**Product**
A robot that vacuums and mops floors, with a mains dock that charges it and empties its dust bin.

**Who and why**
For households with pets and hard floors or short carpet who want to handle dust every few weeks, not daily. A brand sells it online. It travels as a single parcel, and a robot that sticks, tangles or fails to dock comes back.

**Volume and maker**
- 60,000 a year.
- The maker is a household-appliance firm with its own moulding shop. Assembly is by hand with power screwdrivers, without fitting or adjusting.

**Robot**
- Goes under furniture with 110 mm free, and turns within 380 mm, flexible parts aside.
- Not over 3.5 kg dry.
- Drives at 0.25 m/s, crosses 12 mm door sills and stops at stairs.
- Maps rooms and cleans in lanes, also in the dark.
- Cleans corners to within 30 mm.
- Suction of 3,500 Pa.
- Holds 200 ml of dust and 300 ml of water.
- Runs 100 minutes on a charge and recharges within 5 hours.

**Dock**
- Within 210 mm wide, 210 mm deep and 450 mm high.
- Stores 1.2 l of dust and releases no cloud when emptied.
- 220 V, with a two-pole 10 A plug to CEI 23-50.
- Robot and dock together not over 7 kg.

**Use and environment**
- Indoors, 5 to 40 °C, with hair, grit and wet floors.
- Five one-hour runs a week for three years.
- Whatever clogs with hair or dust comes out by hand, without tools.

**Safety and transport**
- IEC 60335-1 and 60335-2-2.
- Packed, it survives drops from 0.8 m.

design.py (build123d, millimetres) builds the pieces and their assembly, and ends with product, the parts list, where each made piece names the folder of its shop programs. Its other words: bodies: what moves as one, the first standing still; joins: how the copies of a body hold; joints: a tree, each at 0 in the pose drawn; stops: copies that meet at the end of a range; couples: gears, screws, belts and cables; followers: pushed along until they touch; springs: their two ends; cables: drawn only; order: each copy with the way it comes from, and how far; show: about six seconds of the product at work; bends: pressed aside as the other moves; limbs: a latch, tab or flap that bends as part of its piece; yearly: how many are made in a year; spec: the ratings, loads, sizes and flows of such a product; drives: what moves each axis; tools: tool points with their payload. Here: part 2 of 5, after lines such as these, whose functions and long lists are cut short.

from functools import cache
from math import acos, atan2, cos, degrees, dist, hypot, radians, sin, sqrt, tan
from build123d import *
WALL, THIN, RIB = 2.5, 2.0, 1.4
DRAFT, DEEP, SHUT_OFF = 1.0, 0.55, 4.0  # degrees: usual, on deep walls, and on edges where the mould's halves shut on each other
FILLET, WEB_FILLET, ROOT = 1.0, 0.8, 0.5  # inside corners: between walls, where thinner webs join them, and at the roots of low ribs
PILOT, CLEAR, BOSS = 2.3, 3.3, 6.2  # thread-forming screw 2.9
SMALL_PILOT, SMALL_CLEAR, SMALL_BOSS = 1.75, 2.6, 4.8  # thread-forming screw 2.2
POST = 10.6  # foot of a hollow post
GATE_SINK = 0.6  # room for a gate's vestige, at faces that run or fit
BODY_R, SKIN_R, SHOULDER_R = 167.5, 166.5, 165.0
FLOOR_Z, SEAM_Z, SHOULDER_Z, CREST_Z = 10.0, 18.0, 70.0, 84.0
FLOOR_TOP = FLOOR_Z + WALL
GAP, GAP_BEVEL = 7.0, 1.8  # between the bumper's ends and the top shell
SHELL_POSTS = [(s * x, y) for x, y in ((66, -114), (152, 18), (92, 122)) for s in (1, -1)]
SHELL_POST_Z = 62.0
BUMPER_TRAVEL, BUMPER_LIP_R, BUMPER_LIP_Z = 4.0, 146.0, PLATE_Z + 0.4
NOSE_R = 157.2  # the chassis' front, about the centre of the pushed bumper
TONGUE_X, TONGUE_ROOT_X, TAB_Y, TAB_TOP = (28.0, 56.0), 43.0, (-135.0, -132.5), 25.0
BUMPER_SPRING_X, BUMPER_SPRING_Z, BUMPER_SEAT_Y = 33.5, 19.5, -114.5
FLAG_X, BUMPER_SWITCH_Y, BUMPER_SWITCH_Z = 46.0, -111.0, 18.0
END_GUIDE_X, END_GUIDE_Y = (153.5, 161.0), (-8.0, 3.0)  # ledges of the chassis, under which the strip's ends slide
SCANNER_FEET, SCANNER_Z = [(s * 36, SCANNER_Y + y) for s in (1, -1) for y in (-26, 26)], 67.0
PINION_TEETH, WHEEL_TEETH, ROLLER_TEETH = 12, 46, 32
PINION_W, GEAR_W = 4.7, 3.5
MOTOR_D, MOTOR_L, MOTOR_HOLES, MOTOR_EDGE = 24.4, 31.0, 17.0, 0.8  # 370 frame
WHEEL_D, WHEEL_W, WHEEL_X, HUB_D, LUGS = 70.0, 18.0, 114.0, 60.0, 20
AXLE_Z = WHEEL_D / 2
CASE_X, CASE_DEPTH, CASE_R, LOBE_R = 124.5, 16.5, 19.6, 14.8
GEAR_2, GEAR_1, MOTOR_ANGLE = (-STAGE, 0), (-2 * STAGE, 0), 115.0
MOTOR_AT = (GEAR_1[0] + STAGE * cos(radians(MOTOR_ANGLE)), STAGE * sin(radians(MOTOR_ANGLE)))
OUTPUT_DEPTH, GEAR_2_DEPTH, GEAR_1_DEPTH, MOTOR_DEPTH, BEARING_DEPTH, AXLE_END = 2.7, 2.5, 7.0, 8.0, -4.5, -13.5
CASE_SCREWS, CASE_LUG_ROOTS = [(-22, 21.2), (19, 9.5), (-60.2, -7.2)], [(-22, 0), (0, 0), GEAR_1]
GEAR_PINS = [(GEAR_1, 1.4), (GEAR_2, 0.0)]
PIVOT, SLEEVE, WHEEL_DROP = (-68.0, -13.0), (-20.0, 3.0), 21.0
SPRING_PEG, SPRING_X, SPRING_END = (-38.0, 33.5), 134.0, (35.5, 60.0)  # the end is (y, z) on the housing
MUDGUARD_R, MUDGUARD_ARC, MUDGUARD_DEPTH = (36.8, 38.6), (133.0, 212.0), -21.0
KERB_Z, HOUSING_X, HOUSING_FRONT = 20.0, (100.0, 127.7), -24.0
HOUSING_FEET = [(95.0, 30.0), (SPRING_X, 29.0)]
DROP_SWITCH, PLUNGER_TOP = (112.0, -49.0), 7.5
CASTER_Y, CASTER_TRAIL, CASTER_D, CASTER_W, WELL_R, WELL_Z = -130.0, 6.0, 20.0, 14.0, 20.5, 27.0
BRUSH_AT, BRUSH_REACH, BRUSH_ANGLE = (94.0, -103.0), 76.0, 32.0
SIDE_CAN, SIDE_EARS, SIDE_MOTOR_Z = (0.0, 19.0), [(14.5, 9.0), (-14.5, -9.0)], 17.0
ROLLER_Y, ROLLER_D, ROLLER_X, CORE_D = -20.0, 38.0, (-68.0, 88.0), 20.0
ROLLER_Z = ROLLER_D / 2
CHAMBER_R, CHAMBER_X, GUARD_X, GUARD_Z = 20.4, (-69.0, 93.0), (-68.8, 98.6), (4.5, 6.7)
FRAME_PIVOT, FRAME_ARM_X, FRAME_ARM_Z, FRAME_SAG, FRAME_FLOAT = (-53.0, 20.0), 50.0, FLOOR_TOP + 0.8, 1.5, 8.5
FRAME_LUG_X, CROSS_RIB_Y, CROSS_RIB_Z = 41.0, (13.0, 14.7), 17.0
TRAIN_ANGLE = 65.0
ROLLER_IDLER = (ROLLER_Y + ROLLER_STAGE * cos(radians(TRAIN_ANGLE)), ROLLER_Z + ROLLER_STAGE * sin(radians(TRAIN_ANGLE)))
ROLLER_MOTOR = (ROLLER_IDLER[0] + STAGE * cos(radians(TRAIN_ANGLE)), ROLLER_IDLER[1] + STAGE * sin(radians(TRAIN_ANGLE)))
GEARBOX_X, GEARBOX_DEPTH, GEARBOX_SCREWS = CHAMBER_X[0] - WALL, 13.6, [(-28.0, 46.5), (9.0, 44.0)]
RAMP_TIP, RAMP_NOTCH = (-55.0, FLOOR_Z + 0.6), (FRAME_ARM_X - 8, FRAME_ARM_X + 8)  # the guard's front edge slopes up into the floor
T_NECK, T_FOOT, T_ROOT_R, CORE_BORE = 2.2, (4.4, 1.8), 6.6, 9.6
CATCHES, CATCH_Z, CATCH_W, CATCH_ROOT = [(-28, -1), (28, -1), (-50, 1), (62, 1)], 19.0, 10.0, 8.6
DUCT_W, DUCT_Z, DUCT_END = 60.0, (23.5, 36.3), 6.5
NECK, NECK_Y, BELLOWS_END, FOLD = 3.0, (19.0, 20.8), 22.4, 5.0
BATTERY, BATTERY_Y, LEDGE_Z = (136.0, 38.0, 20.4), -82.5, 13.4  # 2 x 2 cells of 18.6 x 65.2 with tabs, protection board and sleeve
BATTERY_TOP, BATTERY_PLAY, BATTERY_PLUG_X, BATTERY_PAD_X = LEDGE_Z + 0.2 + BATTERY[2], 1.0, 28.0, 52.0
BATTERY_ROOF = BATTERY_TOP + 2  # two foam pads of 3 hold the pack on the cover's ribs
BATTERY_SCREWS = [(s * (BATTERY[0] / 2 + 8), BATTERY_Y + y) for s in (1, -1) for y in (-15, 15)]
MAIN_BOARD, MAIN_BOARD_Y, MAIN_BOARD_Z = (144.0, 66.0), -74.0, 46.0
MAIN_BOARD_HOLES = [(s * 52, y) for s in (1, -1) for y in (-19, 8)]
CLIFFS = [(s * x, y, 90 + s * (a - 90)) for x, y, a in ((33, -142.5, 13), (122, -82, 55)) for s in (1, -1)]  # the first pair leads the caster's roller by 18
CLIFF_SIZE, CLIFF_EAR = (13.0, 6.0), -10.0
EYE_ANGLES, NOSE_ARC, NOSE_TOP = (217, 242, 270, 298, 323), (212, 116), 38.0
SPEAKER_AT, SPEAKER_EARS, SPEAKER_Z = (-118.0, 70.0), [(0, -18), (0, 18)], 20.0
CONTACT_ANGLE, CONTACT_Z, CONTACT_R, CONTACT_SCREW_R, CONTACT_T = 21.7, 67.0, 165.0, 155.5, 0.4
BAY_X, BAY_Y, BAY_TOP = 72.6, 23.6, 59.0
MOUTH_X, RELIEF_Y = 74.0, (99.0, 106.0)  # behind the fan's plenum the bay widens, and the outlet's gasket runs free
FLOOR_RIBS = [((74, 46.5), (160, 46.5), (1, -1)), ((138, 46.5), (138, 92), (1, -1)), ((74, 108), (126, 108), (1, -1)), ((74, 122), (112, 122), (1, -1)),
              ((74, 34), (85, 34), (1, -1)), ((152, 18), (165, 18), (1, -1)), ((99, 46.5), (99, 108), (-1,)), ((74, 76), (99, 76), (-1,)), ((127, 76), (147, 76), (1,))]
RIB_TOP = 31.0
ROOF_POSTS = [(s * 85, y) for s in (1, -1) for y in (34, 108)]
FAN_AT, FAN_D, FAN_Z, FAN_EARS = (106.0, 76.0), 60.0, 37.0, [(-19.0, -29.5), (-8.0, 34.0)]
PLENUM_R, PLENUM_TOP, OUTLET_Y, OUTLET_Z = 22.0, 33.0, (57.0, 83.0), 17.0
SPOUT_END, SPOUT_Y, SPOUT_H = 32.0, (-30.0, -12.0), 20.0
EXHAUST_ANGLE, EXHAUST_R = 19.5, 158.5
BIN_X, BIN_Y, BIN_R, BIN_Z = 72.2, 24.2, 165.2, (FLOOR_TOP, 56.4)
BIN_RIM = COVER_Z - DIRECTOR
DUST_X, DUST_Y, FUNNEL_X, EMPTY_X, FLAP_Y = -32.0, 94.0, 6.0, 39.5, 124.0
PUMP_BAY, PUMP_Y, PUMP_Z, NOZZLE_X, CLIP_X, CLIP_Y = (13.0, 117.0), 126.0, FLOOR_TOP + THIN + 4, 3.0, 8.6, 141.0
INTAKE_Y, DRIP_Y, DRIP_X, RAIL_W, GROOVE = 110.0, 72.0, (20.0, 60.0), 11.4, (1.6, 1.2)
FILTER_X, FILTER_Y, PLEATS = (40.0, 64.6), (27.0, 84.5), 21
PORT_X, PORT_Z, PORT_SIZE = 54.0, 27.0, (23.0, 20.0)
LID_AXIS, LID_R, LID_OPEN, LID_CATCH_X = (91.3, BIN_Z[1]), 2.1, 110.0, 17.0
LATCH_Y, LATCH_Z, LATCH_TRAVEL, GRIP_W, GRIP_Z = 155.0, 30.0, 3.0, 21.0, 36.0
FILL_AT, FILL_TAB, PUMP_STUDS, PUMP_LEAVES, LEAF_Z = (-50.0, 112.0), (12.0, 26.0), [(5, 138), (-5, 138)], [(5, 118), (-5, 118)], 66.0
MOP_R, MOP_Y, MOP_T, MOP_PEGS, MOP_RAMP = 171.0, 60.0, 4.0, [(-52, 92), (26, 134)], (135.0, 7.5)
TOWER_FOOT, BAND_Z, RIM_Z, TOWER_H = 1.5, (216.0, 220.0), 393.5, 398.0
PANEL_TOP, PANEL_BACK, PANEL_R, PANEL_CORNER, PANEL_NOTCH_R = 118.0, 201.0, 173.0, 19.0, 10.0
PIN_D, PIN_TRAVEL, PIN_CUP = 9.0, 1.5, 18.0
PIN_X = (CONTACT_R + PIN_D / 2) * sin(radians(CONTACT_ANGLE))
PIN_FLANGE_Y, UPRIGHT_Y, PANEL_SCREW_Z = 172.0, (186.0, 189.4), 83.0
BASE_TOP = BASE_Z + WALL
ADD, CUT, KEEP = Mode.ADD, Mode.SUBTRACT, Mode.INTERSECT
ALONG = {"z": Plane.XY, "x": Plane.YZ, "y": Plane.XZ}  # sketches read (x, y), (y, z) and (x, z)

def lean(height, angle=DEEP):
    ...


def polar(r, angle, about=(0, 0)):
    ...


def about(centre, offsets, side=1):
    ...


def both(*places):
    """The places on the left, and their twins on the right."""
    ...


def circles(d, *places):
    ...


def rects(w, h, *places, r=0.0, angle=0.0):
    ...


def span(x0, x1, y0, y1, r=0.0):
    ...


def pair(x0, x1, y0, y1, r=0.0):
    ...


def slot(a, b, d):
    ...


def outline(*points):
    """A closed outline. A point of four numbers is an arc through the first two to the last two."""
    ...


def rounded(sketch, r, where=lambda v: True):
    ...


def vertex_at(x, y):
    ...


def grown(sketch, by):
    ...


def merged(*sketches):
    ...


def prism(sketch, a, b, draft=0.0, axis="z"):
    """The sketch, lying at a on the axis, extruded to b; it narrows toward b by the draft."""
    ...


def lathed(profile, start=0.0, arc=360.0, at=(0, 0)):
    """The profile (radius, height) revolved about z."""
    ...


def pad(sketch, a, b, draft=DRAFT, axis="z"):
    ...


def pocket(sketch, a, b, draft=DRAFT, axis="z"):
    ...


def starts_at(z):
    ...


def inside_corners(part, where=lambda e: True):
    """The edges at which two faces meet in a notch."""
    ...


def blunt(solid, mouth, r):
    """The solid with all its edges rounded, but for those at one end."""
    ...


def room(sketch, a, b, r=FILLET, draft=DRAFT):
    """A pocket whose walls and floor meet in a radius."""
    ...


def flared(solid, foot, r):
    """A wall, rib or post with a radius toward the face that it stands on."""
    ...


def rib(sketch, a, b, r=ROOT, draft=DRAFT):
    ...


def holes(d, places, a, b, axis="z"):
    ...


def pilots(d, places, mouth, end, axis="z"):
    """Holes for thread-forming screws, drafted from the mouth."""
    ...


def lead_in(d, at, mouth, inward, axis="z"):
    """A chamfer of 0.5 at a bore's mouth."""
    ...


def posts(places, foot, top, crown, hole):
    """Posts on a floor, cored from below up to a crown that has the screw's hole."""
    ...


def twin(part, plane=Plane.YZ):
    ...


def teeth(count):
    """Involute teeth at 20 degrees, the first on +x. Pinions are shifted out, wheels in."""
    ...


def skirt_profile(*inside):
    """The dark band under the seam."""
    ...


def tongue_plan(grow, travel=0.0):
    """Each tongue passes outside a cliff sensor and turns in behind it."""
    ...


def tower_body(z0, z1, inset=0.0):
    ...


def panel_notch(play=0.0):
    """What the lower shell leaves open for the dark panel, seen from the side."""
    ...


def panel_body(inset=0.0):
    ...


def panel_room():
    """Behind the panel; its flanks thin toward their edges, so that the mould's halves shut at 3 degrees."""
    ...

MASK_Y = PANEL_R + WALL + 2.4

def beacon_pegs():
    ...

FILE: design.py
def make_dark_panel():
    pins, screws = both((PIN_X, CONTACT_Z)), both((PIN_X, PANEL_SCREW_Z))
    with BuildPart() as p:
        # a ledge closes the shell's overhang
        add(panel_body(0.02))
        pad(outline((130, PANEL_TOP - 2.4), (180, PANEL_TOP - 3.2), (180, PANEL_TOP), (130, PANEL_TOP)), -100, 100, 0, "x")
        fillet(inside_corners(p.part, lambda e: e.center().Y < 179), FILLET)
        add(tower_body(PANEL_TOP - 6, PANEL_TOP, 0.6), mode=KEEP)
        # the wall
        add(panel_body())
        add(panel_room(), mode=CUT)
        add(panel_notch(0.2), mode=KEEP)
        pocket(outline((100, -1), (210, -1), (210, TOWER_FOOT - 0.1), (100, TOWER_FOOT + 1)), -100, 100, 0, "x")
        # cups and guides of the charging pins
        for d, places, end in ((PIN_CUP + 4, pins, 168.2), (PIN_D + 4.2, pins, PIN_FLANGE_Y - PIN_TRAVEL), (BOSS, screws, UPRIGHT_Y[0] + lean(PANEL_SCREW_Z - BASE_TOP))):
            add(prism(circles(d, *places), 155, end, DEEP, "y") & panel_body(1))
        add(prism(circles(3, *beacon_pegs()), 170, MASK_Y, DEEP, "y") & panel_body(1))
        pocket(circles(PIN_CUP, *pins), 150, 166.2, DRAFT, "y")
        holes(PIN_D + 0.4, pins, 150, 175, "y")
        pilots(PILOT, screws, UPRIGHT_Y[0] + lean(PANEL_SCREW_Z - BASE_TOP), 170, "y")
        pocket(rects(PORT_SIZE[0] + 10, PORT_SIZE[1] + 10, (PORT_X, PORT_Z), r=6), 150, 180, DEEP, "y")  # dust inlet
    return p.part


# ======== Chassis

NOSE = (0, BUMPER_TRAVEL)
PIVOT_AT = (PIVOT[0], AXLE_Z + PIVOT[1])


def side_ears():
    return both(*about(BRUSH_AT, SIDE_EARS))


def cliff_ears():
    return [polar(CLIFF_EAR, a, (x, y)) for x, y, a in CLIFFS]


def plenum_plan(inset):
    return (circles(2 * (PLENUM_R - inset), FAN_AT) + span(BAY_X + 1, FAN_AT[0], FAN_AT[1] - PLENUM_R + inset, FAN_AT[1] + PLENUM_R - inset))


def battery_plan(grow):
    """The battery cover's outline."""
    return rects(BATTERY[0] + 25 + 2 * grow, BATTERY[1] + 5 + 2 * grow, (0, BATTERY_Y), r=3 + grow)


def tongue_pockets():
    under_guides = pair(NOSE_R - 1, END_GUIDE_X[1] + 1, END_GUIDE_Y[0] - 1, END_GUIDE_Y[1] + 1)
    return prism(tongue_plan(0.4, BUMPER_TRAVEL) + under_guides, FLOOR_Z, FLOOR_TOP + 0.3)


def ramp_plan(play, back):
    """The guard's ramp, notched for the lugs of the frame's pivots."""
    return span(GUARD_X[0] - play, GUARD_X[1] + play, RAMP_TIP[0] - play, back) - pair(RAMP_NOTCH[0] + play, RAMP_NOTCH[1] - play, -100, 0)


def bay_walls():
    """The bin bay's sides, of which the left one steps out behind the plenum, and its front corners."""
    front, end, (y0, y1) = BAY_Y - WALL, 143.5, RELIEF_Y
    left = outline((BAY_X, front), (BAY_X + WALL, front), (BAY_X + WALL, y0 + 1.5), (MOUTH_X + WALL, y1 - 1), (MOUTH_X + WALL, end), (MOUTH_X, end), (MOUTH_X, y1), (BAY_X, y0))
    return [rounded(left, 4, lambda v: BAY_Y < v.Y < end - 1) + span(-BAY_X - WALL, -BAY_X, front, end), pair(DUCT_W / 2 + 9, BAY_X + WALL, front, BAY_Y)]


def make_chassis():
    top, lip, ledge = FLOOR_TOP, SKIN_R - WALL - 0.3, LEDGE_Z + WALL
    feet, bay = both(*HOUSING_FEET), rects(BATTERY[0] + 2 * BATTERY_PLAY, BATTERY[1] + 2 * BATTERY_PLAY, (0, BATTERY_Y))
    board_posts = about((0, MAIN_BOARD_Y), MAIN_BOARD_HOLES)
    switch_bosses, drop_switches = both((FLAG_X, BUMPER_SWITCH_Y)), both(DROP_SWITCH)
    cliffs = lambda grow: merged(*[rects(CLIFF_SIZE[0] + grow, CLIFF_SIZE[1] + grow, (x, y), angle=a) for x, y, a in CLIFFS])
    with BuildPart() as p:
        pad(merged(circles(2 * SKIN_R - 4) & span(-200, 200, GAP + 2, 200), circles(2 * NOSE_R, NOSE) & span(-200, 200, -200, GAP + 2)), FLOOR_Z, top, 0)
        # bin bay, a web whose notch takes the bellows' neck, and the fan's plenum
        add([prism(plan, top, BAY_TOP, DEEP) for plan in bay_walls()])
        pad(span(-DUCT_W / 2 - 11.5, DUCT_W / 2 + 11.5, *NECK_Y), top, DUCT_Z[1] + 6, DEEP)
        pad(pair(DUCT_W / 2 + 9, DUCT_W / 2 + 11.5, NECK_Y[0], BAY_Y), top, DUCT_Z[1] + 6, DEEP)
        pad(plenum_plan(-0.2) - plenum_plan(THIN + 0.1), top, PLENUM_TOP)
        # hollow posts, and the ribs that tie them to the walls
        posts(SHELL_POSTS, FLOOR_Z, SHELL_POST_Z, WALL, CLEAR)
        posts(ROOF_POSTS, FLOOR_Z, BAY_TOP, 8, PILOT)
        posts(about(FAN_AT, FAN_EARS), FLOOR_Z, PLENUM_TOP, 7.5, PILOT)
        field = circles(2 * lip - 2.2) - circles(POST - 2, *SHELL_POSTS, *ROOF_POSTS, *about(FAN_AT, FAN_EARS)) - span(0, MOUTH_X + 1, RELIEF_Y[0], 200)
        add([prism(slot((s * a[0], a[1]), (s * b[0], b[1]), 1.7) & field, top, RIB_TOP, DEEP) for a, b, sides in FLOOR_RIBS for s in sides])
        fillet(inside_corners(p.part, starts_at(top)), WEB_FILLET)
        # the dark band behind, and a low wall under the bumper
        skirt = skirt_profile((lip, SEAM_Z), (lip - 0.2, SEAM_Z + 2.5), (lip - 1.6, SEAM_Z + 2.5), (lip - 1.9, top), (lip - 5, top), (lip - 5, FLOOR_Z))
        skirt = lathed(rounded(skirt, FILLET, vertex_at(lip - 1.9, top)), 0, 180) & prism(span(-200, 200, GAP, 200), FLOOR_Z, SEAM_Z + 3, DRAFT)
        add(skirt - prism(span(-200, 200, 0, GAP + 3.4), SEAM_Z + 3, SEAM_Z))
        nose = outline((NOSE_R - 5, FLOOR_Z), (NOSE_R, FLOOR_Z), (NOSE_R, top), (NOSE_R - 0.3, NOSE_TOP), (NOSE_R - 2.1, NOSE_TOP), (NOSE_R - 2.4, top), (NOSE_R - 5, top))
        add(lathed(rounded(nose, FILLET, vertex_at(NOSE_R - 2.4, top)), *NOSE_ARC, at=NOSE) & prism(span(-130, 130, -200, 0), FLOOR_Z, NOSE_TOP, DRAFT))
        pad(merged(*[rects(1.6, 8, polar(NOSE_R - 1.2, a, NOSE), angle=a) for a in EYE_ANGLES]), NOSE_TOP - 1, NOSE_TOP + 3, 0)
        # housings that open downward: caster well, battery bay, pockets of the bumper's tongues and guides of its ends
        well = blunt(prism(circles(2 * (WELL_R + WALL), (0, CASTER_Y)), top, WELL_Z + WALL, DRAFT), top, WALL + FILLET)
        add(flared(well, top, FILLET) & prism(circles(2 * NOSE_R - 1.6, NOSE), top, NOSE_TOP))
        rib(circles(9, (0, CASTER_Y)), WELL_Z + WALL, WELL_Z + 12, FILLET)
        rib(battery_plan(2.2), top, ledge, FILLET)
        add(flared(blunt(prism(rects(BATTERY[0] + 6.4, BATTERY[1] + 6.4, (0, BATTERY_Y), r=4), ledge, BATTERY_ROOF + THIN, DRAFT), ledge, THIN + FILLET), ledge, FILLET))
        pad(pair(TONGUE_X[0] - 2.5, TONGUE_X[1] + 2.5, -160, TAB_Y[1] + 12) & circles(2 * NOSE_R - 2, NOSE), top, top + 2.5)
        pad(pair(TONGUE_X[0] - 2, TONGUE_ROOT_X - 2, -160, CLIFFS[0][1]) & circles(2 * NOSE_R - 2.4, NOSE), top, top + 4)
        pad(pair(*END_GUIDE_X, *END_GUIDE_Y), top, top + WALL)
        pocket(span(-DUCT_W / 2 - NECK - 0.3, DUCT_W / 2 + NECK + 0.3, NECK_Y[0] - 1, BAY_Y), DUCT_Z[1] + 6, DUCT_Z[0] - NECK, DEEP)
        pad(circles(3, (-BAY_X - 0.85, 52), (-BAY_X - 0.85, 96)), top, BIN_RIM, DEEP)  # keep the bin against its outlet's gasket
        # wheel kerbs, and the rib between them
        rib(pair(HOUSING_X[0], HOUSING_X[1], HOUSING_FRONT, 39.4), top, KERB_Z)
        inset = WALL - lean(KERB_Z - top, DRAFT)
        pocket(pair(HOUSING_X[0] + inset, HOUSING_X[1] - inset, -40, 39.7 - inset) + pair(120, 130, -40, 25.8 + WALL - inset), KERB_Z, top)
        rib(pair(FRAME_LUG_X - 2, HOUSING_X[0] + 1, *CROSS_RIB_Y), top, CROSS_RIB_Z)
        pad(span(-FRAME_LUG_X, FRAME_LUG_X, CROSS_RIB_Y[0] + 0.2, CROSS_RIB_Y[1] - 0.2), top, top + 2)  # low under the bellows
        # lugs of the wheel arms and of the roller frame
        for x in (CASE_X + SLEEVE[0] - 4.6, CASE_X + SLEEVE[1] + 0.2):
            pad(pair(x, x + 4.4, PIVOT_AT[0] - 4.6, PIVOT_AT[0] + 4.6), top, PIVOT_AT[1] + 4.6, DEEP)
        for x in (FRAME_ARM_X - 6, FRAME_ARM_X + 2.2):
            pad(pair(x, x + 3.8, FRAME_PIVOT[0] - 4, FRAME_PIVOT[0] + 4), top, FRAME_PIVOT[1] + 4, DEEP)
        # seats of springs, sensors and switches
        trough = rects(9.4, 12, *both((BUMPER_SPRING_X, BUMPER_SEAT_Y - 3.8))) - rects(6.4, 12, *both((BUMPER_SPRING_X, BUMPER_SEAT_Y - 6)))
        pad(trough, top, TAB_TOP, DEEP)
        pad(rects(RIB, 10, *both((BUMPER_SPRING_X, BUMPER_SEAT_Y - 4.6))), top, BUMPER_SPRING_Z - 2.9)
        pad(merged(cliffs(3), *[slot(at[:2], ear, SMALL_BOSS) for at, ear in zip(CLIFFS, cliff_ears())]), top, top + 4)
        pad(rects(9, 9, *drop_switches), top, top + 2.8, 0)
        # screw bosses
        pad(circles(SMALL_BOSS, *side_ears()), top, SIDE_MOTOR_Z)
        pad(circles(SMALL_BOSS, *switch_bosses), top, BUMPER_SWITCH_Z)
        pad(circles(SMALL_BOSS, *about(SPEAKER_AT, SPEAKER_EARS)), top, SPEAKER_Z)
        pad(circles(SMALL_BOSS, *BATTERY_SCREWS), LEDGE_Z, LEDGE_Z + 7)
        pad(circles(BOSS, *feet), top, KERB_Z)
        pad(circles(BOSS, *board_posts), BATTERY_ROOF, MAIN_BOARD_Z)
        # rooms and openings
        room(circles(2 * WELL_R, (0, CASTER_Y)), FLOOR_Z, WELL_Z)
        pocket(battery_plan(0.25), FLOOR_Z, LEDGE_Z)
        room(bay, LEDGE_Z, BATTERY_ROOF)
        add(tongue_pockets(), mode=CUT)
        tab_slots = pair(TONGUE_X[0] + 1.2, TONGUE_X[1] - 1.2, TAB_Y[0], TAB_Y[1] + BUMPER_TRAVEL) + rects(2.6, 9, *both((FLAG_X, TAB_Y[1] + 5.3)))
        wheel_wells = pair(HOUSING_X[0] + WALL, HOUSING_X[1] - WALL, -40.5, 37.2) + pair(CASE_X - 2, CASE_X + 21, -55, 25.8, 3)
        roller_well = span(GEARBOX_X - GEARBOX_DEPTH - 4, 99.3, -47.5, 11, 3) + ramp_plan(0.7, -40)
        pocket(merged(tab_slots, wheel_wells, roller_well, span(-BAY_X + 7, BAY_X - 7, BAY_Y + 5, 200), circles(13, *both(BRUSH_AT))), FLOOR_Z, top + 2.5, 0)
        pocket(span(-MOUTH_X, MOUTH_X, 143.5, 200), top, SEAM_Z + 3, -DRAFT)
        pocket(cliffs(0), FLOOR_Z, top + 4, 0)
        add(lathed(outline((NOSE_R - 1.7, FLOOR_Z - 0.5), (NOSE_R + 0.5, FLOOR_Z - 0.5), (NOSE_R + 0.5, FLOOR_Z + 1.7)), *NOSE_ARC, at=NOSE), mode=CUT)  # lets a sill slide under
        pocket(rects(6.2, 6.2, *drop_switches), top + 3, top, 0)
        pocket(span(BAY_X - 2, BAY_X + 4, OUTLET_Y[0] - 0.4, OUTLET_Y[1] + 0.4), BAY_TOP, OUTLET_Z, DEEP)
        pocket(rects(16, 12, (BATTERY_PLUG_X, BATTERY_Y), r=2), BATTERY_ROOF, BATTERY_ROOF + THIN, 0)
        holes(3.96, [(0, CASTER_Y)], WELL_Z, WELL_Z + 12)
        lead_in(3.96, (0, CASTER_Y), WELL_Z, 1)
        for d, places, mouth, end in ((PILOT, feet, KERB_Z, FLOOR_Z), (PILOT, board_posts, MAIN_BOARD_Z, BATTERY_ROOF + THIN), (SMALL_PILOT, side_ears(), SIDE_MOTOR_Z, FLOOR_Z),
                                      (SMALL_PILOT, switch_bosses, BUMPER_SWITCH_Z, top - 1), (SMALL_PILOT, about(SPEAKER_AT, SPEAKER_EARS), SPEAKER_Z, top),
                                      (SMALL_PILOT, BATTERY_SCREWS, LEDGE_Z, LEDGE_Z + 7), (SMALL_PILOT, cliff_ears(), top + 4, FLOOR_Z)):
            pilots(d, places, mouth, end)
        for s in (1, -1):
            holes(3.96, [PIVOT_AT], s * (CASE_X + SLEEVE[0] - 5), s * 140, "x")
            holes(2.96, [FRAME_PIVOT], s * (FRAME_ARM_X - 7), s * (FRAME_ARM_X + 7), "x")
    return p.part


def make_battery_cover():
    seat = FLOOR_Z + 1.9
    with BuildPart() as p:
        pad(battery_plan(0), LEDGE_Z, FLOOR_Z)
        pocket(rects(BATTERY[0], BATTERY[1], (0, BATTERY_Y), r=2), LEDGE_Z, FLOOR_Z + THIN)
        pad(rects(RIB, BATTERY[1] + 0.6, *[(x, BATTERY_Y) for x in (-48, -16, 16, 48)]), FLOOR_Z + THIN, LEDGE_Z + 0.2)
        holes(4.8, BATTERY_SCREWS, FLOOR_Z, seat)
        holes(SMALL_CLEAR, BATTERY_SCREWS, FLOOR_Z, LEDGE_Z)
    return p.part


def make_battery_pad():
    with BuildPart() as p:
        pad(rects(20, 26, r=2), 0, 3, 0)
    return p.part


def make_bay_roof():
    top = BAY_TOP + THIN
    with BuildPart() as p:
        plan = span(-BAY_X - 2.5, MOUTH_X + 2.5, BAY_Y - 2.5, 200) & circles(2 * (SHOULDER_R - 4))
        pad(merged(plan, pair(12, 30, NECK_Y[0], BAY_Y), *[slot((x * 0.8, y), (x, y), 10) for x, y in ROOF_POSTS]), BAY_TOP, top, 0)
        pad(pair(12, 30, *NECK_Y), BAY_TOP, DUCT_Z[1] + NECK, DEEP)  # close the notch over the bellows
        pad(pair(56, 56 + RIB, 26, 135) + rects(114, RIB, (0, 106)), top, top + 4)
        pad(circles(SMALL_BOSS, *PUMP_LEAVES), top, LEAF_Z)
        pilots(SMALL_PILOT, PUMP_LEAVES, LEAF_Z, BAY_TOP)
        pad(circles(BOSS, *SCANNER_FEET), top, SCANNER_Z)
        holes(PILOT, SCANNER_FEET, BAY_TOP, SCANNER_Z)
        pocket(circles(CLEAR, *ROOF_POSTS) + span(-6.5, 6.5, LATCH_Y - 3.5, LATCH_Y + 2.2) + rects(17, 18, (0, PUMP_STUDS[0][1] - 1), r=1), BAY_TOP, top, 0)
    return p.part


def make_fan_seat():
    top, ears = PLENUM_TOP + THIN, about(FAN_AT, FAN_EARS)
    with BuildPart() as p:
        plan = (plenum_plan(-1) & span(BAY_X + 2.6, 200, 0, 200)) + span(BAY_X + 0.2, BAY_X + 4, OUTLET_Y[0] + 0.1, OUTLET_Y[1] - 0.1)
        pad(merged(plan, *[slot(FAN_AT, ear, 9) for ear in ears]), PLENUM_TOP, top, 0)
        pad(span(BAY_X + 0.2, BAY_X + 2.4, OUTLET_Y[0] + 0.1, OUTLET_Y[1] - 0.1), top, BAY_TOP - 0.2, DEEP)  # fills the notch in the bay's wall
        pad(circles(BOSS + 1, *ears), top, FAN_Z - 0.6)
        pocket(circles(28, FAN_AT) + circles(CLEAR, *ears), PLENUM_TOP, FAN_Z, 0)
    return p.part


def make_fan_gasket():
    with BuildPart() as p:
        pad(circles(42) - circles(29), 0, 3, 0)
    return p.part


def spout(grow, r=2.0):
    return span(SPOUT_Y[0] - grow, SPOUT_Y[1] + grow, -grow, SPOUT_H + grow, r + grow)


def exhaust_plane():
    """The duct's mouth, square to the grille, seen from the fan's foot."""
    x, y = polar(EXHAUST_R, EXHAUST_ANGLE)
    return Plane((x - FAN_AT[0], y - FAN_AT[1], SPOUT_H / 2), x_dir=(*polar(1, EXHAUST_ANGLE + 90), 0), z_dir=(*polar(1, EXHAUST_ANGLE), 0))


def make_exhaust_duct():
    with BuildPart() as p:
        pad(spout(1.9), SPOUT_END - 3, 55, 0, "x")
        pocket(spout(-0.3), SPOUT_END - 3, 55, 0, "x")
        split(bisect_by=exhaust_plane(), keep=Keep.BOTTOM)
    return p.part


def make_exhaust_foam():
    with BuildPart() as p:
        pad(rects(32, 28, r=3), 0, 3, 0)
    return p.part


# ======== Wheel modules, drawn with z outward along the axle

def case_plan(inset):
    return slot((0, 0), GEAR_1, 2 * (CASE_R - inset)) + slot(GEAR_1, MOTOR_AT, 2 * (LOBE_R - inset))


def lugs(screws, roots):
    return merged(*[slot(screw, root, 5.4) for screw, root in zip(screws, roots)])


def motor_screws(at, angle):
    return [polar(MOTOR_HOLES / 2, angle + a, at) for a in (90, 270)]


def dropped(reach, height):
    """The point on the arm that comes to that reach behind the pivot and that height above the floor when the wheel has dropped."""
    x, y = reach, height - PIVOT_AT[1]
    return polar(hypot(x, y), degrees(atan2(y, x)) + WHEEL_DROP, PIVOT)


def spring_ear():
    return slot(SPRING_PEG, (MOTOR_AT[0] + 6, MOTOR_AT[1] + 3), 8)

def make_left_gearcase():
    toe, finger = dropped(8, FLOOR_TOP), dropped(DROP_SWITCH[1] - PIVOT[0], FLOOR_TOP + 6.25)
    with BuildPart() as p:
        pad(case_plan(0) + lugs(CASE_SCREWS, CASE_LUG_ROOTS), 0, CASE_DEPTH)
        # the gear room, whose floor steps up over the motor's pocket
        step = flared(prism(circles(2 * LOBE_R - 0.6, MOTOR_AT), THIN, CASE_DEPTH, DRAFT), THIN, FILLET)
        add(blunt(prism(case_plan(THIN), CASE_DEPTH, THIN, DRAFT), CASE_DEPTH, FILLET) - step, mode=CUT)
        room(case_plan(THIN), CASE_DEPTH, MOTOR_DEPTH + WALL)
        pad(merged(slot(PIVOT, GEAR_1, 10), slot(PIVOT, (-52, 4), 10), spring_ear()), 0, THIN, 0)
        # gear posts, spring peg and bearing seat
        rib(circles(5.5, GEAR_1), THIN, GEAR_1_DEPTH - 0.2)
        pad(circles(5.5, GEAR_2), THIN, GEAR_2_DEPTH - 0.2)
        rib(circles(4, SPRING_PEG), THIN, CASE_DEPTH + THIN)
        pad(circles(5.5, GEAR_2), 0, -1.4)
        rib(circles(20.4), 0, BEARING_DEPTH - 1.5, FILLET)
        # a mudguard shuts the well in front of the tyre
        (r0, r1), slope = MUDGUARD_R, lean(-MUDGUARD_DEPTH)
        guard = lathed(outline((r0, 0), (r1, 0), (r1 - slope, MUDGUARD_DEPTH), (r0 + slope, MUDGUARD_DEPTH)))
        root = flared(guard, 0, ROOT) & prism(case_plan(0.5), 0, -1)
        add((guard + root) & prism(outline((0, 0), *[polar(2 * r1, a) for a in MUDGUARD_ARC]), 0, MUDGUARD_DEPTH, DEEP))
        # pivot sleeve, with a toe that stops the drop and a finger for the switch
        pad(circles(9, PIVOT), 0, SLEEVE[0])
        pad(circles(8, PIVOT), THIN, SLEEVE[1], 0)
        pad(outline((PIVOT[0] + 0.5, PIVOT[1] - 4.1), toe, (toe[0] + 1.4, toe[1] + 2.6), (PIVOT[0] + 3.4, PIVOT[1] - 0.6)), 0, -15, DEEP)
        pad(outline((PIVOT[0] + 3, PIVOT[1] + 0.6), finger, (finger[0] - 0.6, finger[1] + 2.4), (PIVOT[0] + 2.4, PIVOT[1] + 2.9)), 0, -15)
        room(circles(MOTOR_D + 0.8, MOTOR_AT), 0, MOTOR_DEPTH, MOTOR_EDGE)
        holes(15.96, [(0, 0)], THIN, BEARING_DEPTH)
        pocket(circles(16.6), THIN, BEARING_DEPTH + 2.9, 4.5)  # lead-in
        pocket(circles(13) + circles(6.6, MOTOR_AT) + circles(3.2, *motor_screws(MOTOR_AT, MOTOR_ANGLE)), SLEEVE[0], CASE_DEPTH, 0)
        for at, depth in GEAR_PINS:
            holes(1.97, [at], CASE_DEPTH, depth)
        for end in SLEEVE:
            pocket(circles(4.28, PIVOT), end, sum(SLEEVE) / 2, DEEP)
        pilots(SMALL_PILOT, CASE_SCREWS, CASE_DEPTH, CASE_DEPTH - 9)
        pocket(circles(2.6, *CASE_SCREWS), 0, CASE_DEPTH - 9)
    return p.part


def make_right_gearcase():
    return twin(make_left_gearcase(), Plane.XY)


def make_left_gearcase_cover():
    top = CASE_DEPTH + THIN
    with BuildPart() as p:
        pad(merged(case_plan(0.3), lugs(CASE_SCREWS, CASE_LUG_ROOTS), spring_ear()), CASE_DEPTH, top, 0)
        pad(case_plan(THIN + 0.15) - case_plan(THIN + 1.15), CASE_DEPTH, CASE_DEPTH - 0.6, 0)
        pad(circles(5.5, GEAR_2), CASE_DEPTH, GEAR_2_DEPTH + PINION_W + GEAR_W + 0.2)
        pad(circles(5.5, GEAR_1), CASE_DEPTH, GEAR_1_DEPTH + PINION_W + GEAR_W + 0.2)
        pad(circles(9.6), CASE_DEPTH, CASE_DEPTH - 4)
        # the pins' seats are slotted along the train, where the mouldings shrink apart, and are close across it, where the teeth push
        for (x, y), depth in ((GEAR_1, GEAR_1_DEPTH), (GEAR_2, GEAR_2_DEPTH)):
            pocket(slot((x - 0.2, y), (x + 0.2, y), 2.2), depth + PINION_W + GEAR_W + 0.2, top - 0.9, 0.7)
        pocket(circles(5.85), CASE_DEPTH - 4, top, 0.7)
        holes(SMALL_CLEAR, CASE_SCREWS, CASE_DEPTH, top)
        holes(3.6, [SPRING_PEG], CASE_DEPTH, top)
    return p.part


def make_right_gearcase_cover():
    return twin(make_left_gearcase_cover(), Plane.XY)


def make_cluster_gear():
    with BuildPart() as p:
        pad(teeth(PINION_TEETH), 0, PINION_W, 0)
        pad(teeth(WHEEL_TEETH), PINION_W, PINION_W + GEAR_W, 0)
        pocket(circles(25) - circles(9), PINION_W + GEAR_W, PINION_W + THIN, 0)
        holes(2.12, [(0, 0)], 0, PINION_W + GEAR_W)
    return p.part


def motor_shaft(d=2.0):
    return circles(d) & span(-2, d / 2 - 0.4, -2, 2)


def make_motor_pinion():
    with BuildPart() as p:
        pad(teeth(PINION_TEETH), 0, PINION_W - 0.2, 0)
        pocket(motor_shaft(1.96), 0, PINION_W, 0)
    return p.part


def hexagon(flats):
    with BuildSketch() as s:
        RegularPolygon(flats / 2, 6, major_radius=False)
    return s.sketch


def make_axle_gear():
    top = OUTPUT_DEPTH + 3.8
    with BuildPart() as p:
        pad(teeth(WHEEL_TEETH), OUTPUT_DEPTH, top, 0)
        pocket(circles(25) - circles(9), top, OUTPUT_DEPTH + 2.4, 0)
        pad(circles(10.2), OUTPUT_DEPTH, BEARING_DEPTH + 5, 0)
        pad(circles(8.03), BEARING_DEPTH + 5, BEARING_DEPTH + 0.3, 0)
        pad(circles(8.03), BEARING_DEPTH + 0.3, BEARING_DEPTH, 25)
        pad(hexagon(6.6), BEARING_DEPTH, AXLE_END, DEEP)
        pad(circles(6.8), top, CASE_DEPTH - 4.3, DEEP)  # its shoulder runs on the cover, and keeps the bearing in
        pad(circles(5.6), CASE_DEPTH - 4.3, CASE_DEPTH + 1.6, DEEP)
        holes(PILOT, [(0, 0)], AXLE_END, 0)
        pocket(circles(3.2), CASE_DEPTH + 1.6, BEARING_DEPTH, DEEP)
    return p.part


WHEEL_BACK = WHEEL_X - WHEEL_W / 2 - CASE_X


def hub_body():
    return prism(circles(HUB_D), WHEEL_BACK, WHEEL_BACK + WHEEL_W, 0.8)


def make_wheel_hub():
    rim = WHEEL_BACK + WHEEL_W
    with BuildPart() as p:
        add(hub_body())
        pocket(circles(HUB_D - 4.2), WHEEL_BACK, AXLE_END - THIN)
        pocket(circles(HUB_D - 4.2), rim, AXLE_END)
        pad(circles(10.8), AXLE_END, BEARING_DEPTH - 0.1)
        fillet(inside_corners(p.part), FILLET)
        rib(merged(*[rects(HUB_D - 3, RIB, angle=a) for a in (0, 60, 120)]), AXLE_END, AXLE_END + 5)
        pocket(hexagon(6.7), BEARING_DEPTH, AXLE_END, DEEP)
        holes(CLEAR, [(0, 0)], WHEEL_BACK, AXLE_END)
    return p.part


def make_tyre():
    """Moulded onto the hub, with two staggered rows of lugs."""
    mid, rim = WHEEL_BACK + WHEEL_W / 2, WHEEL_BACK + WHEEL_W
    with BuildPart() as p:
        pad(circles(WHEEL_D - 4), WHEEL_BACK, rim, 0)
        for row, end in enumerate((WHEEL_BACK, rim)):
            lugs = merged(*[rects(5, 7, polar(WHEEL_D / 2 - 1.5, a), angle=a) for a in (360 * (k + row / 2) / LUGS for k in range(LUGS))])
            pad(lugs & circles(WHEEL_D), mid, end, 0)
        add(hub_body(), mode=CUT)
    return p.part


def housing_side(inset=0.0):
    r = WHEEL_D / 2 + 3.2 - inset
    side = circles(2 * r, (0, AXLE_Z)) & span(-50, r * cos(radians(2)), AXLE_Z + r * sin(radians(2)), 80)
    foot = r * cos(radians(2))
    side += outline((-50, KERB_Z), (foot + lean(17, 2), KERB_Z), (foot, AXLE_Z + r * sin(radians(2))), (0, 60), (-50, 60))
    front = HOUSING_FRONT - 5 * bool(inset)
    return side & outline((front, KERB_Z), (60, KERB_Z), (60, 80), (front + lean(80 - KERB_Z, SHUT_OFF), 80))


def housing_body(inset=0.0):
    return prism(housing_side(inset), *HOUSING_X, 0, "x") & prism(span(HOUSING_X[0] + inset, HOUSING_X[1] - inset, -60, 60), KERB_Z, 80, DEEP)


def housing_gap():
    """The outer wall is cut away for the gearcase, and stops it from above."""
    stop = AXLE_Z + CASE_R - 0.02
    gap = outline((-30, KERB_Z), (26.4, KERB_Z), (26.4 - lean(stop - KERB_Z, SHUT_OFF), stop), (-11, stop), (-14, 80), (-30, 80))
    return prism(gap & housing_side(), CASE_X - 1.1, 170, 0, "x")


def make_left_wheel_housing():
    top, (y, z) = KERB_Z + WALL, SPRING_END
    with BuildPart() as p:
        add(housing_body())
        add(housing_body(THIN), mode=CUT)
        fillet(inside_corners(p.part), FILLET)
        add(housing_gap(), mode=CUT)
        feet = slot(HOUSING_FEET[0], (HOUSING_X[0] + 5, HOUSING_FEET[0][1]), 9) + span(HOUSING_X[1] - 1, SPRING_X + 7.6, 26.4, y + 4.6) + circles(8, HOUSING_FEET[1])
        pad(feet - span(HOUSING_X[0] + 1, HOUSING_X[1] - 1, 0, 50), KERB_Z, top, 0)
        # the spring's anchor
        x = HOUSING_X[1] - 1.6
        pad(span(x, SPRING_X + 7.4, 27, y + 4) - span(x + 3, SPRING_X + 4.4, 0, y + 0.2), top, z + 4, DEEP)
        pocket(rects(1.6, 10, (SPRING_X, y)), z + 4, z + 1, 0)
        holes(CLEAR, HOUSING_FEET, KERB_Z, top)
    return p.part


def make_right_wheel_housing():
    return twin(make_left_wheel_housing())


def coil(outer, wire, length):
    with BuildPart() as p:
        pad(circles(outer) - circles(outer - 2 * wire), 0, length, 0)
    return p.part


SPRING_SLOPE = degrees(atan2(SPRING_END[1] - AXLE_Z - SPRING_PEG[1], SPRING_END[0] - SPRING_PEG[0]))
SPRING_START = polar(2, SPRING_SLOPE, (SPRING_PEG[0], AXLE_Z + SPRING_PEG[1]))
WHEEL_SPRING = dict(outer=8.0, wire=0.8, length=dist(SPRING_START, SPRING_END))
BUMPER_SPRING = dict(outer=5.6, wire=0.4, length=BUMPER_SEAT_Y - TAB_Y[1])
LATCH_SPRING = dict(outer=7.0, wire=0.5, length=LATCH_Z - BIN_Z[0] - THIN)
PIN_SPRING = dict(outer=8.0, wire=0.5, length=UPRIGHT_Y[0] + 0.5 - PIN_FLANGE_Y - 1.6)


def make_wheel_spring():
    return coil(**WHEEL_SPRING)


def make_bumper_spring():
    return coil(**BUMPER_SPRING)


def make_latch_spring():
    return coil(**LATCH_SPRING)


def make_pin_spring():
    return coil(**PIN_SPRING)


# ======== Caster

FORK_TOP, FORK_R, FORK_RIM, SKID_Z = 24.0, WELL_R - 1.2, 12.0, 3.0


def make_caster_fork():
    axle, cheek = (CASTER_TRAIL, CASTER_D / 2), CASTER_W / 2 + 0.3
    with BuildPart() as p:
        add(lathed(outline((2.1, FORK_TOP - WALL), (FORK_R - 2.3, FORK_TOP - WALL), (FORK_R - 1.8, FORK_RIM), (FORK_R, FORK_RIM), (FORK_R - 0.4, FORK_TOP),
                           (5, FORK_TOP), (4.8, WELL_Z), (2.1, WELL_Z))))
        # the rim stays within the well; the cheeks are skids that lead a sill under the roller
        skids = outline((-20, FORK_TOP), (-20, FORK_RIM), (-14.5, FORK_RIM), (CASTER_TRAIL - 4, SKID_Z), (CASTER_TRAIL + 2, SKID_Z), (14.5, FORK_RIM), (20, FORK_RIM), (20, FORK_TOP))
        add(prism(pair(cheek - 0.2, cheek + 2.4, -20, 20) & circles(2 * FORK_R - 2), FORK_TOP - WALL, SKID_Z, DEEP) & prism(skids, -20, 20, 0, "x"))
        holes(2.46, [axle], -12, 12, "x")
    return p.part


def make_caster_roller():
    r, half, rim = CASTER_D / 2, CASTER_W / 2, CASTER_W / 2 - GATE_SINK
    with BuildPart() as p:
        add(lathed(outline((1.35, -half), (3.4, -half), (3.6, -1), (r - 2.6, -1), (r - 2.4, -rim), (r - 0.9, -rim), (r, 0, r - 0.9, rim),
                           (r - 2.4, rim), (r - 2.6, 1), (3.6, 1), (3.4, half), (1.35, half))))
    return p.part


STEM_HEAD, STEM_L, STEM_D = (7.0, 1.4), 17.0, 4.0
STEM_SHAPE = [(0, -STEM_HEAD[1]), (STEM_HEAD[0] / 2 - 0.3, -STEM_HEAD[1]), (STEM_HEAD[0] / 2, 0.3 - STEM_HEAD[1]), (STEM_HEAD[0] / 2, 0), (STEM_D / 2, 0),
              (STEM_D / 2, STEM_L - 0.5), (STEM_D / 2 - 0.4, STEM_L), (0, STEM_L)]


def make_caster_stem():
    with BuildPart() as p:
        add(lathed(outline(*STEM_SHAPE)))
    return p.part


# ======== Roller module

MOTOR_SEAT_Z = ROLLER_Z + CHAMBER_R + THIN + 0.5


def chamber_body(inset=0.0):
    r, splay = CHAMBER_R + THIN - inset, 1.5
    y, z = polar(r, splay)
    foot = y + lean(ROLLER_Z + z - GUARD_Z[1], splay)
    side = outline((ROLLER_Y - foot, GUARD_Z[1]), (ROLLER_Y + foot, GUARD_Z[1]), (ROLLER_Y + y, ROLLER_Z + z), (ROLLER_Y, ROLLER_Z + r, ROLLER_Y - y, ROLLER_Z + z))
    ends = span(CHAMBER_X[0] + 0.1 if inset else CHAMBER_X[0] - 1, CHAMBER_X[1] + WALL - inset, -60, 20)
    return prism(side, -80, 110, 0, "x") & prism(ends, GUARD_Z[1], 50, DEEP)


def gearbox_plan(inset):
    return merged(slot((ROLLER_Y, ROLLER_Z), ROLLER_MOTOR, 2 * (LOBE_R - inset)), circles(2 * (CASE_R - inset), ROLLER_IDLER))


def gearbox_lugs():
    return lugs(GEARBOX_SCREWS, [ROLLER_IDLER] * 2)


def duct_plan(grow):
    return span(-DUCT_W / 2 - grow, DUCT_W / 2 + grow, DUCT_Z[0] - grow, DUCT_Z[1] + grow, 2 + grow)


def catch_y(side):
    """The outer face of the pad that a catch of the guard grips."""
    return ROLLER_Y + side * (CHAMBER_R + THIN + 1.9)


def make_roller_frame():
    y, z = FRAME_PIVOT
    axis = (ROLLER_Y, ROLLER_Z)
    with BuildPart() as p:
        add(chamber_body())
        pad(duct_plan(THIN + 0.3), ROLLER_Y, DUCT_END, DEEP, "y")
        fillet(inside_corners(p.part), WEB_FILLET)
        pad(merged(*[rects(CATCH_W, 3, (x, catch_y(s) - 1.5 * s)) for x, s in CATCHES]), GUARD_Z[1], CATCH_Z, DEEP)
        arm = outline((y - 4, z - 4), (y + 3, z - 4), (y + 3.4, FRAME_ARM_Z), (ROLLER_Y - 21, FRAME_ARM_Z), (ROLLER_Y - 18, z + 8), (y, z + 4), (y - 3.8, z + 2))
        for s in (1, -1):
            add(prism(arm, s * 45, s * 55, 0, "x") & prism(rects(4, 60, (s * FRAME_ARM_X, y)), FRAME_ARM_Z, z + 10, DEEP))
        # two lugs come down on the chassis' cross rib when the robot is lifted
        rest = CROSS_RIB_Z + (CROSS_RIB_Y[1] - y) * tan(radians(FRAME_SAG)) - lean(CROSS_RIB_Y[1])
        pad(pair(FRAME_LUG_X - 1.5, FRAME_LUG_X + 1.5, rest, rest + 6), 0, CROSS_RIB_Y[1], DEEP, "y")
        pad(outline((GEARBOX_X, GUARD_Z[1]), (CHAMBER_X[0] + lean(MOTOR_SEAT_Z - GUARD_Z[1], 0.7), GUARD_Z[1]), (CHAMBER_X[0], MOTOR_SEAT_Z), (GEARBOX_X, MOTOR_SEAT_Z)), -30.5, 6.5, 0, "y")
        add(blunt(chamber_body(THIN), GUARD_Z[1], FILLET), mode=CUT)
        pocket(duct_plan(0), DUCT_END, ROLLER_Y, DEEP, "y")
        # the drive end is the gearbox's back
        pad(merged(gearbox_plan(0), gearbox_lugs(), span(ROLLER_Y - 22.2, ROLLER_Y + 22.2, GUARD_Z[1], ROLLER_Z) + circles(44.4, axis) & span(-60, 20, GUARD_Z[1], 60)),
            CHAMBER_X[0], GEARBOX_X, 0, "x")
        pad(circles(25, axis) + slot(axis, ROLLER_IDLER, 5.6), GEARBOX_X, GEARBOX_X - 3.8, DEEP, "x")
        pad(circles(5.2, ROLLER_IDLER), GEARBOX_X - 3.8, GEARBOX_X - 4.1, 0, "x")
        holes(20.96, [axis], GEARBOX_X - 4, GEARBOX_X + 1.2, "x")
        lead_in(20.96, axis, GEARBOX_X - 3.8, 1, "x")
        pocket(circles(17.6, axis) + circles(6.6, ROLLER_MOTOR) + circles(3.2, *motor_screws(ROLLER_MOTOR, TRAIN_ANGLE))
               + circles(SMALL_CLEAR, *GEARBOX_SCREWS), GEARBOX_X - 6, CHAMBER_X[0] + 1, 0, "x")
        holes(1.97, [ROLLER_IDLER], GEARBOX_X - 6, GEARBOX_X + 1.25, "x")
        pocket(cap_plan(0.15), CHAMBER_X[1] - 2, CHAMBER_X[1] + 4, 0, "x")
        for s in (1, -1):
            holes(3.2, [FRAME_PIVOT], s * 45, s * 55, "x")
    return p.part


def make_gearbox_cover():
    """Drawn with z outward from the frame's end."""
    top = GEARBOX_DEPTH + THIN
    flip = lambda sketch: sketch.mirror(Plane.YZ)
    with BuildPart() as p:
        pad(flip(gearbox_plan(0) + gearbox_lugs()), 0, top)
        pocket(flip(gearbox_plan(THIN - 0.2)), 0, GEARBOX_DEPTH)
        fillet(inside_corners(p.part), FILLET)
        pad(flip(circles(5.4, ROLLER_IDLER)), GEARBOX_DEPTH, 12.7)
        pocket(flip(circles(2.05, ROLLER_IDLER)), 0, top - 0.9, 0)
        pocket(flip(circles(SMALL_PILOT, *GEARBOX_SCREWS)), 0, 9, 0.7)
        pocket(flip(circles(2.4, *GEARBOX_SCREWS)), top, 9)
    return p.part


def make_roller_gear():
    """Runs in a 6801 bearing; the roller's square enters its journal."""
    with BuildPart() as p:
        pad(circles(12.03), 0.5 - WALL, 3.8, 0)
        pad(circles(12.03), 0.5 - WALL, -WALL, 30)
        pad(circles(14), 3.8, 4.6, 0)
        pad(teeth(ROLLER_TEETH), 4.6, 8.4, 0)
        pocket(rects(6.3, 6.3), -WALL, 3.4, DEEP)
        pocket(circles(14), 8.4, 6)
    return p.part


def cap_plan(play=0.0):
    r = 7 + play
    return outline((ROLLER_Y - r - 0.3, GUARD_Z[1]), (ROLLER_Y + r + 0.3, GUARD_Z[1]), (ROLLER_Y + r, ROLLER_Z + 0.2), (ROLLER_Y, ROLLER_Z + r, ROLLER_Y - r, ROLLER_Z + 0.2))


CAP_X = (89.5, 96.4)


def make_roller_cap():
    with BuildPart() as p:
        pad(cap_plan(), CAP_X[0], CAP_X[1], DRAFT, "x")
        holes(9.96, [(ROLLER_Y, ROLLER_Z)], CAP_X[0], CAP_X[0] + 4, "x")
        lead_in(9.96, (ROLLER_Y, ROLLER_Z), CAP_X[0], 1, "x")
        holes(7, [(ROLLER_Y, ROLLER_Z)], CAP_X[0], CAP_X[1] - 1.8, "x")
        pocket(rects(10, 3, (ROLLER_Y, GUARD_Z[1] + 3.6), r=1), CAP_X[0], CAP_X[1] - 1.8, DRAFT, "x")
    return p.part


CORE_L = ROLLER_X[1] - ROLLER_X[0] - 2 * THIN


def t_section(play, neck, tip):
    """A foot that fills a slot of the core less the play, and a neck that runs out along +x to a radius."""
    half, r0, r1 = T_FOOT[0] / 2 - play, T_ROOT_R + play, T_ROOT_R + T_FOOT[1] - play
    upper = [(r0, half), (r1, half), (r1, neck / 2), (tip, neck / 2)]
    return [*[(x, -y) for x, y in upper], *reversed(upper)]


def make_roller_core():
    """Extruded: blades and bristle strips slide into its four T-slots, and the plugs shut them in."""
    with BuildPart() as p:
        pad(circles(CORE_D) - rects(CORE_BORE, CORE_BORE), 0, CORE_L, 0)
        pocket(merged(*[outline(*t_section(0, T_NECK, CORE_D)).rotate(Axis.Z, a) for a in range(0, 360, 90)]), 0, CORE_L, 0)
    return p.part


def plug_body():
    """A hair shield and a square spigot that is bonded into the core."""
    side = CORE_BORE - 0.05
    pad(circles(23.6), -THIN, 0, 0)
    pad(rects(side, side), 0, 7.4, DEEP)
    pad(rects(side - 2 * lean(7.4), side - 2 * lean(7.4)), 7.4, 8, 30)


def make_drive_plug():
    with BuildPart() as p:
        plug_body()
        pocket(rects(CORE_BORE - 3.6, CORE_BORE - 3.6), 8, 0)
        pad(rects(6.1, 6.1), -THIN, -THIN - 5.5, DEEP)
        pocket(circles(2.6), 0, -THIN - 4)
    return p.part


def make_idle_plug():
    with BuildPart() as p:
        plug_body()
        pad(circles(5), -THIN, -THIN - 1.5)
        pocket(rects(CORE_BORE - 3.6, CORE_BORE - 3.6), 8, 6)
        holes(2.96, [(0, 0)], -THIN - 1.5, 4.5)
    return p.part


STRIP_L, BLADE_SECTION = CORE_L - 0.4, t_section(0.1, 1.4, ROLLER_D / 2)


def make_bristle_row():
    with BuildPart() as p:
        pad(outline(*t_section(0.1, T_NECK - 0.2, ROLLER_D / 2)) & circles(ROLLER_D), -STRIP_L / 2, STRIP_L / 2, 0)
    return p.part


def make_roller_blade():
    with BuildPart() as p:
        pad(outline(*BLADE_SECTION), -STRIP_L / 2, STRIP_L / 2, 0)
    return p.part


def catch_window(x, side):
    """Open from below up to the barb."""
    return prism(rects(CATCH_ROOT, 3.6, (x, catch_y(side) - side * 0.2)), GUARD_Z[0], CATCH_Z + 0.8, SHUT_OFF)


GUARD_FRONT = catch_y(-1) - 1.7


def guard_ramp():
    side = outline((GUARD_FRONT, GUARD_Z[0]), (GUARD_FRONT, GUARD_Z[1]), (RAMP_TIP[0], RAMP_TIP[1] + THIN), RAMP_TIP)
    return prism(side, -100, 100, 0, "x") & prism(ramp_plan(0, GUARD_FRONT), 0, 20, 0)


def make_roller_guard():
    z0, z1 = GUARD_Z
    stop = FRAME_PIVOT[0] + (FLOOR_Z - z1 - 0.15) / sin(radians(FRAME_FLOAT)) - 1.9
    with BuildPart() as p:
        pad(span(*GUARD_X, GUARD_FRONT, catch_y(1) + 1.7) + span(98, 102, stop - 6, stop), z0, z1, 0)
        add(guard_ramp())
        pocket(span(ROLLER_X[0] + 1, ROLLER_X[1] - 1, ROLLER_Y - 16.5, ROLLER_Y + 16.5, 3), z0, z1, 0)
        pad(span(CAP_X[1] + 0.2, GUARD_X[1], ROLLER_Y - 8, ROLLER_Y + 8), z1, 14)  # keeps the cap in
        # catches with ramps both ways: it pulls off with about 20 N a side
        for x, s in CATCHES:
            y = catch_y(s)
            add(catch_window(x, s), mode=CUT)
            catch = [(0.25, z0), (1.7, z0), (1.5, CATCH_Z + 4), (0.6, CATCH_Z + 4), (-0.9, CATCH_Z + 1.3), (-0.9, CATCH_Z + 0.8), (0.1, CATCH_Z - 0.2)]
            add(prism(outline(*[(y + s * u, v) for u, v in catch]), x - 5, x + 5, 0, "x") & prism(rects(CATCH_ROOT, 60, (x, y)), z0, 30, SHUT_OFF))
    return p.part


LIP_SECTION, LIP_L = [(0, 0), (5, 0), (5, -1.2), (1.6, -1.2), (2.6, -4), (1.4, -4)], 150.0


def make_guard_lip():
    with BuildPart() as p:
        pad(outline(*LIP_SECTION), -LIP_L / 2, LIP_L / 2, 0, "x")
    return p.part


def bellows_body(grow):
    folds = [(DUCT_END - 3.5, 0), (7, 0), (9.6, FOLD), (12.2, 0), (14.8, FOLD), (17.4, 0), (BELLOWS_END, 0)]
    with BuildPart() as p:
        loft([ALONG["y"].offset(-y) * duct_plan(grow + out) for y, out in folds], ruled=True)
    return p.part


BELLOWS_BORE = NECK - 1.3


def make_bellows():
    """Its two flanges stand in the chassis' web; its deep folds, 0.6 thick in silicone of 30 Shore A, let the frame float."""
    with BuildPart() as p:
        add(bellows_body(NECK))
        pad(duct_plan(NECK + 2), NECK_Y[0] - 1.3, NECK_Y[0], 0, "y")
        pad(duct_plan(NECK + 2.6), NECK_Y[1], BELLOWS_END, 0, "y")
        add(bellows_body(BELLOWS_BORE), mode=CUT)
    return p.part


# ======== Bin and tank

def bin_plan(inset=0.0):
    return span(inset - BIN_X, BIN_X - inset, BIN_Y + inset, 200) & circles(2 * (BIN_R - inset)).rotate(Axis.Z, -90)


def port_plan(grow=0.0):
    return rects(PORT_SIZE[0] + 2 * grow, PORT_SIZE[1] + 2 * grow, (PORT_X, PORT_Z), r=2 + grow)


INLET, LATCH_W, BIN_WEB = (27.0, 24.3, 35.5), 2 * PUMP_BAY[0] - 1.2, 1.5
GASKET_T, GASKET_W, OUTLET_SEAT_X, LID_CATCH_Z = 3.0, 3.4, BIN_X - 1.5, 46.5  # each gasket is squeezed by 1


def outlet_plan(grow):
    return span(OUTLET_Y[0] - grow, OUTLET_Y[1] + grow, OUTLET_Z - grow, PLENUM_TOP + grow, 2 + grow)


def bin_ports():
    """Inlet, outlet to the fan with its gasket's recess, and emptying port, each from well outside."""
    outlet = prism(outlet_plan(0), BIN_X + 20, BIN_X - 4.5, 0, "x") + prism(outlet_plan(GASKET_W), BIN_X + 20, OUTLET_SEAT_X, 0, "x")
    return [prism(span(-INLET[0], INLET[0], INLET[1], INLET[2], 2), 0, BIN_Y + 3, 0, "y"), outlet, prism(port_plan(0.6), BIN_R + 20, FLAP_Y - 3, DEEP, "y")]


def grip_notch():
    return prism(span(-GRIP_W / 2, GRIP_W / 2, LATCH_Y + 6, BIN_R + 20), BIN_RIM, GRIP_Z - LATCH_TRAVEL, DEEP)


@cache
def bin_rooms():
    """Tank, dust room, the port's room behind the flap, and the pump's bay. A funnel, nowhere under 26 wide, leads from the dust room to the flap."""
    web, inside = BIN_WEB, bin_plan(THIN)
    dust = outline((DUST_X, 0), (100, 0), (100, FLAP_Y - web), (EMPTY_X, FLAP_Y - web), (FUNNEL_X, DUST_Y), (DUST_X, DUST_Y))
    port, bay = span(EMPTY_X, 100, FLAP_Y, 200), span(-PUMP_BAY[0], PUMP_BAY[0], PUMP_BAY[1], 200)
    tank = inside - grown(dust, web) - span(EMPTY_X - web, 100, 0, 200) - grown(bay, web)
    return [tank, (dust - span(FILTER_X[0] - THIN, 100, FILTER_Y[1], FILTER_Y[1] + web)) & inside, port & inside, bay & inside]


def nozzles():
    return both((NOZZLE_X, PUMP_Y))


def make_bin():
    z0, floor = BIN_Z[0], BIN_Z[0] + THIN
    with BuildPart() as p:
        add(blunt(prism(bin_plan(), BIN_RIM, z0, DEEP), BIN_RIM, THIN))
        # the rooms, with the guides of filter and latch
        guides = [span(x0, x1, y - 2.5, y + 2.5) for x0, x1 in ((FILTER_X[0] - THIN, FILTER_X[0] - 0.5), (FILTER_X[1] + 0.5, FILTER_X[1] + 1.7))
                  for y in (FILTER_Y[0] + 1.1, FILTER_Y[1] - 1.8)]
        guides = merged(*guides, pair(PUMP_BAY[0] - 2.2, PUMP_BAY[0] + 1, LATCH_Y - 9.8, LATCH_Y - 8.4))
        for plan in bin_rooms():
            pocket(plan - guides, BIN_RIM, floor, DEEP)
        fillet(inside_corners(p.part), WEB_FILLET)
        # the pump's socket, the spring's post, bosses for the mop's pegs
        pad(rects(17.2, 15.2, (0, PUMP_Y)) - rects(14.2, 12.2, (0, PUMP_Y)), floor, PUMP_Z + 4, DEEP)
        pad(rects(15, 6.8, (0, PUMP_Y)), floor, PUMP_Z)
        pad(rects(5.6, 1.6, (0, LATCH_Y)) + rects(1.6, 5.6, (0, LATCH_Y)), floor, LATCH_Z - LATCH_TRAVEL, DEEP)
        rib(circles(7.4, *MOP_PEGS), floor, z0 + 6)
        # backing of the outlet's recess, and the bead that the lid catches on
        pad(span(OUTLET_SEAT_X - THIN, BIN_X - 1, OUTLET_Y[0] - 5.5, OUTLET_Y[1] + 5.5), floor, PLENUM_TOP + 5.5, DEEP)
        bead = outline((BIN_Y + 0.4, LID_CATCH_Z - 0.6), (BIN_Y - 0.9, LID_CATCH_Z + 0.7), (BIN_Y + 0.4, LID_CATCH_Z + 3.6))
        pad(bead, LID_CATCH_X - 2.6, LID_CATCH_X + 2.6, 0, "x")
        holes(4.2, MOP_PEGS, z0, z0 + 4.4)
        holes(SLEEVE_SIZE[1], nozzles(), floor, PUMP_Z)
        pocket(pair(CLIP_X - 2.6, CLIP_X + 0.05, CLIP_Y - 3.3, CLIP_Y + 3.3) + circles(2, *nozzles(), (-NOZZLE_X, INTAKE_Y)), z0, floor, 0)
        # ports, and the opening through which a finger reaches into the latch
        add([*bin_ports(), grip_notch()], mode=CUT)
    return p.part
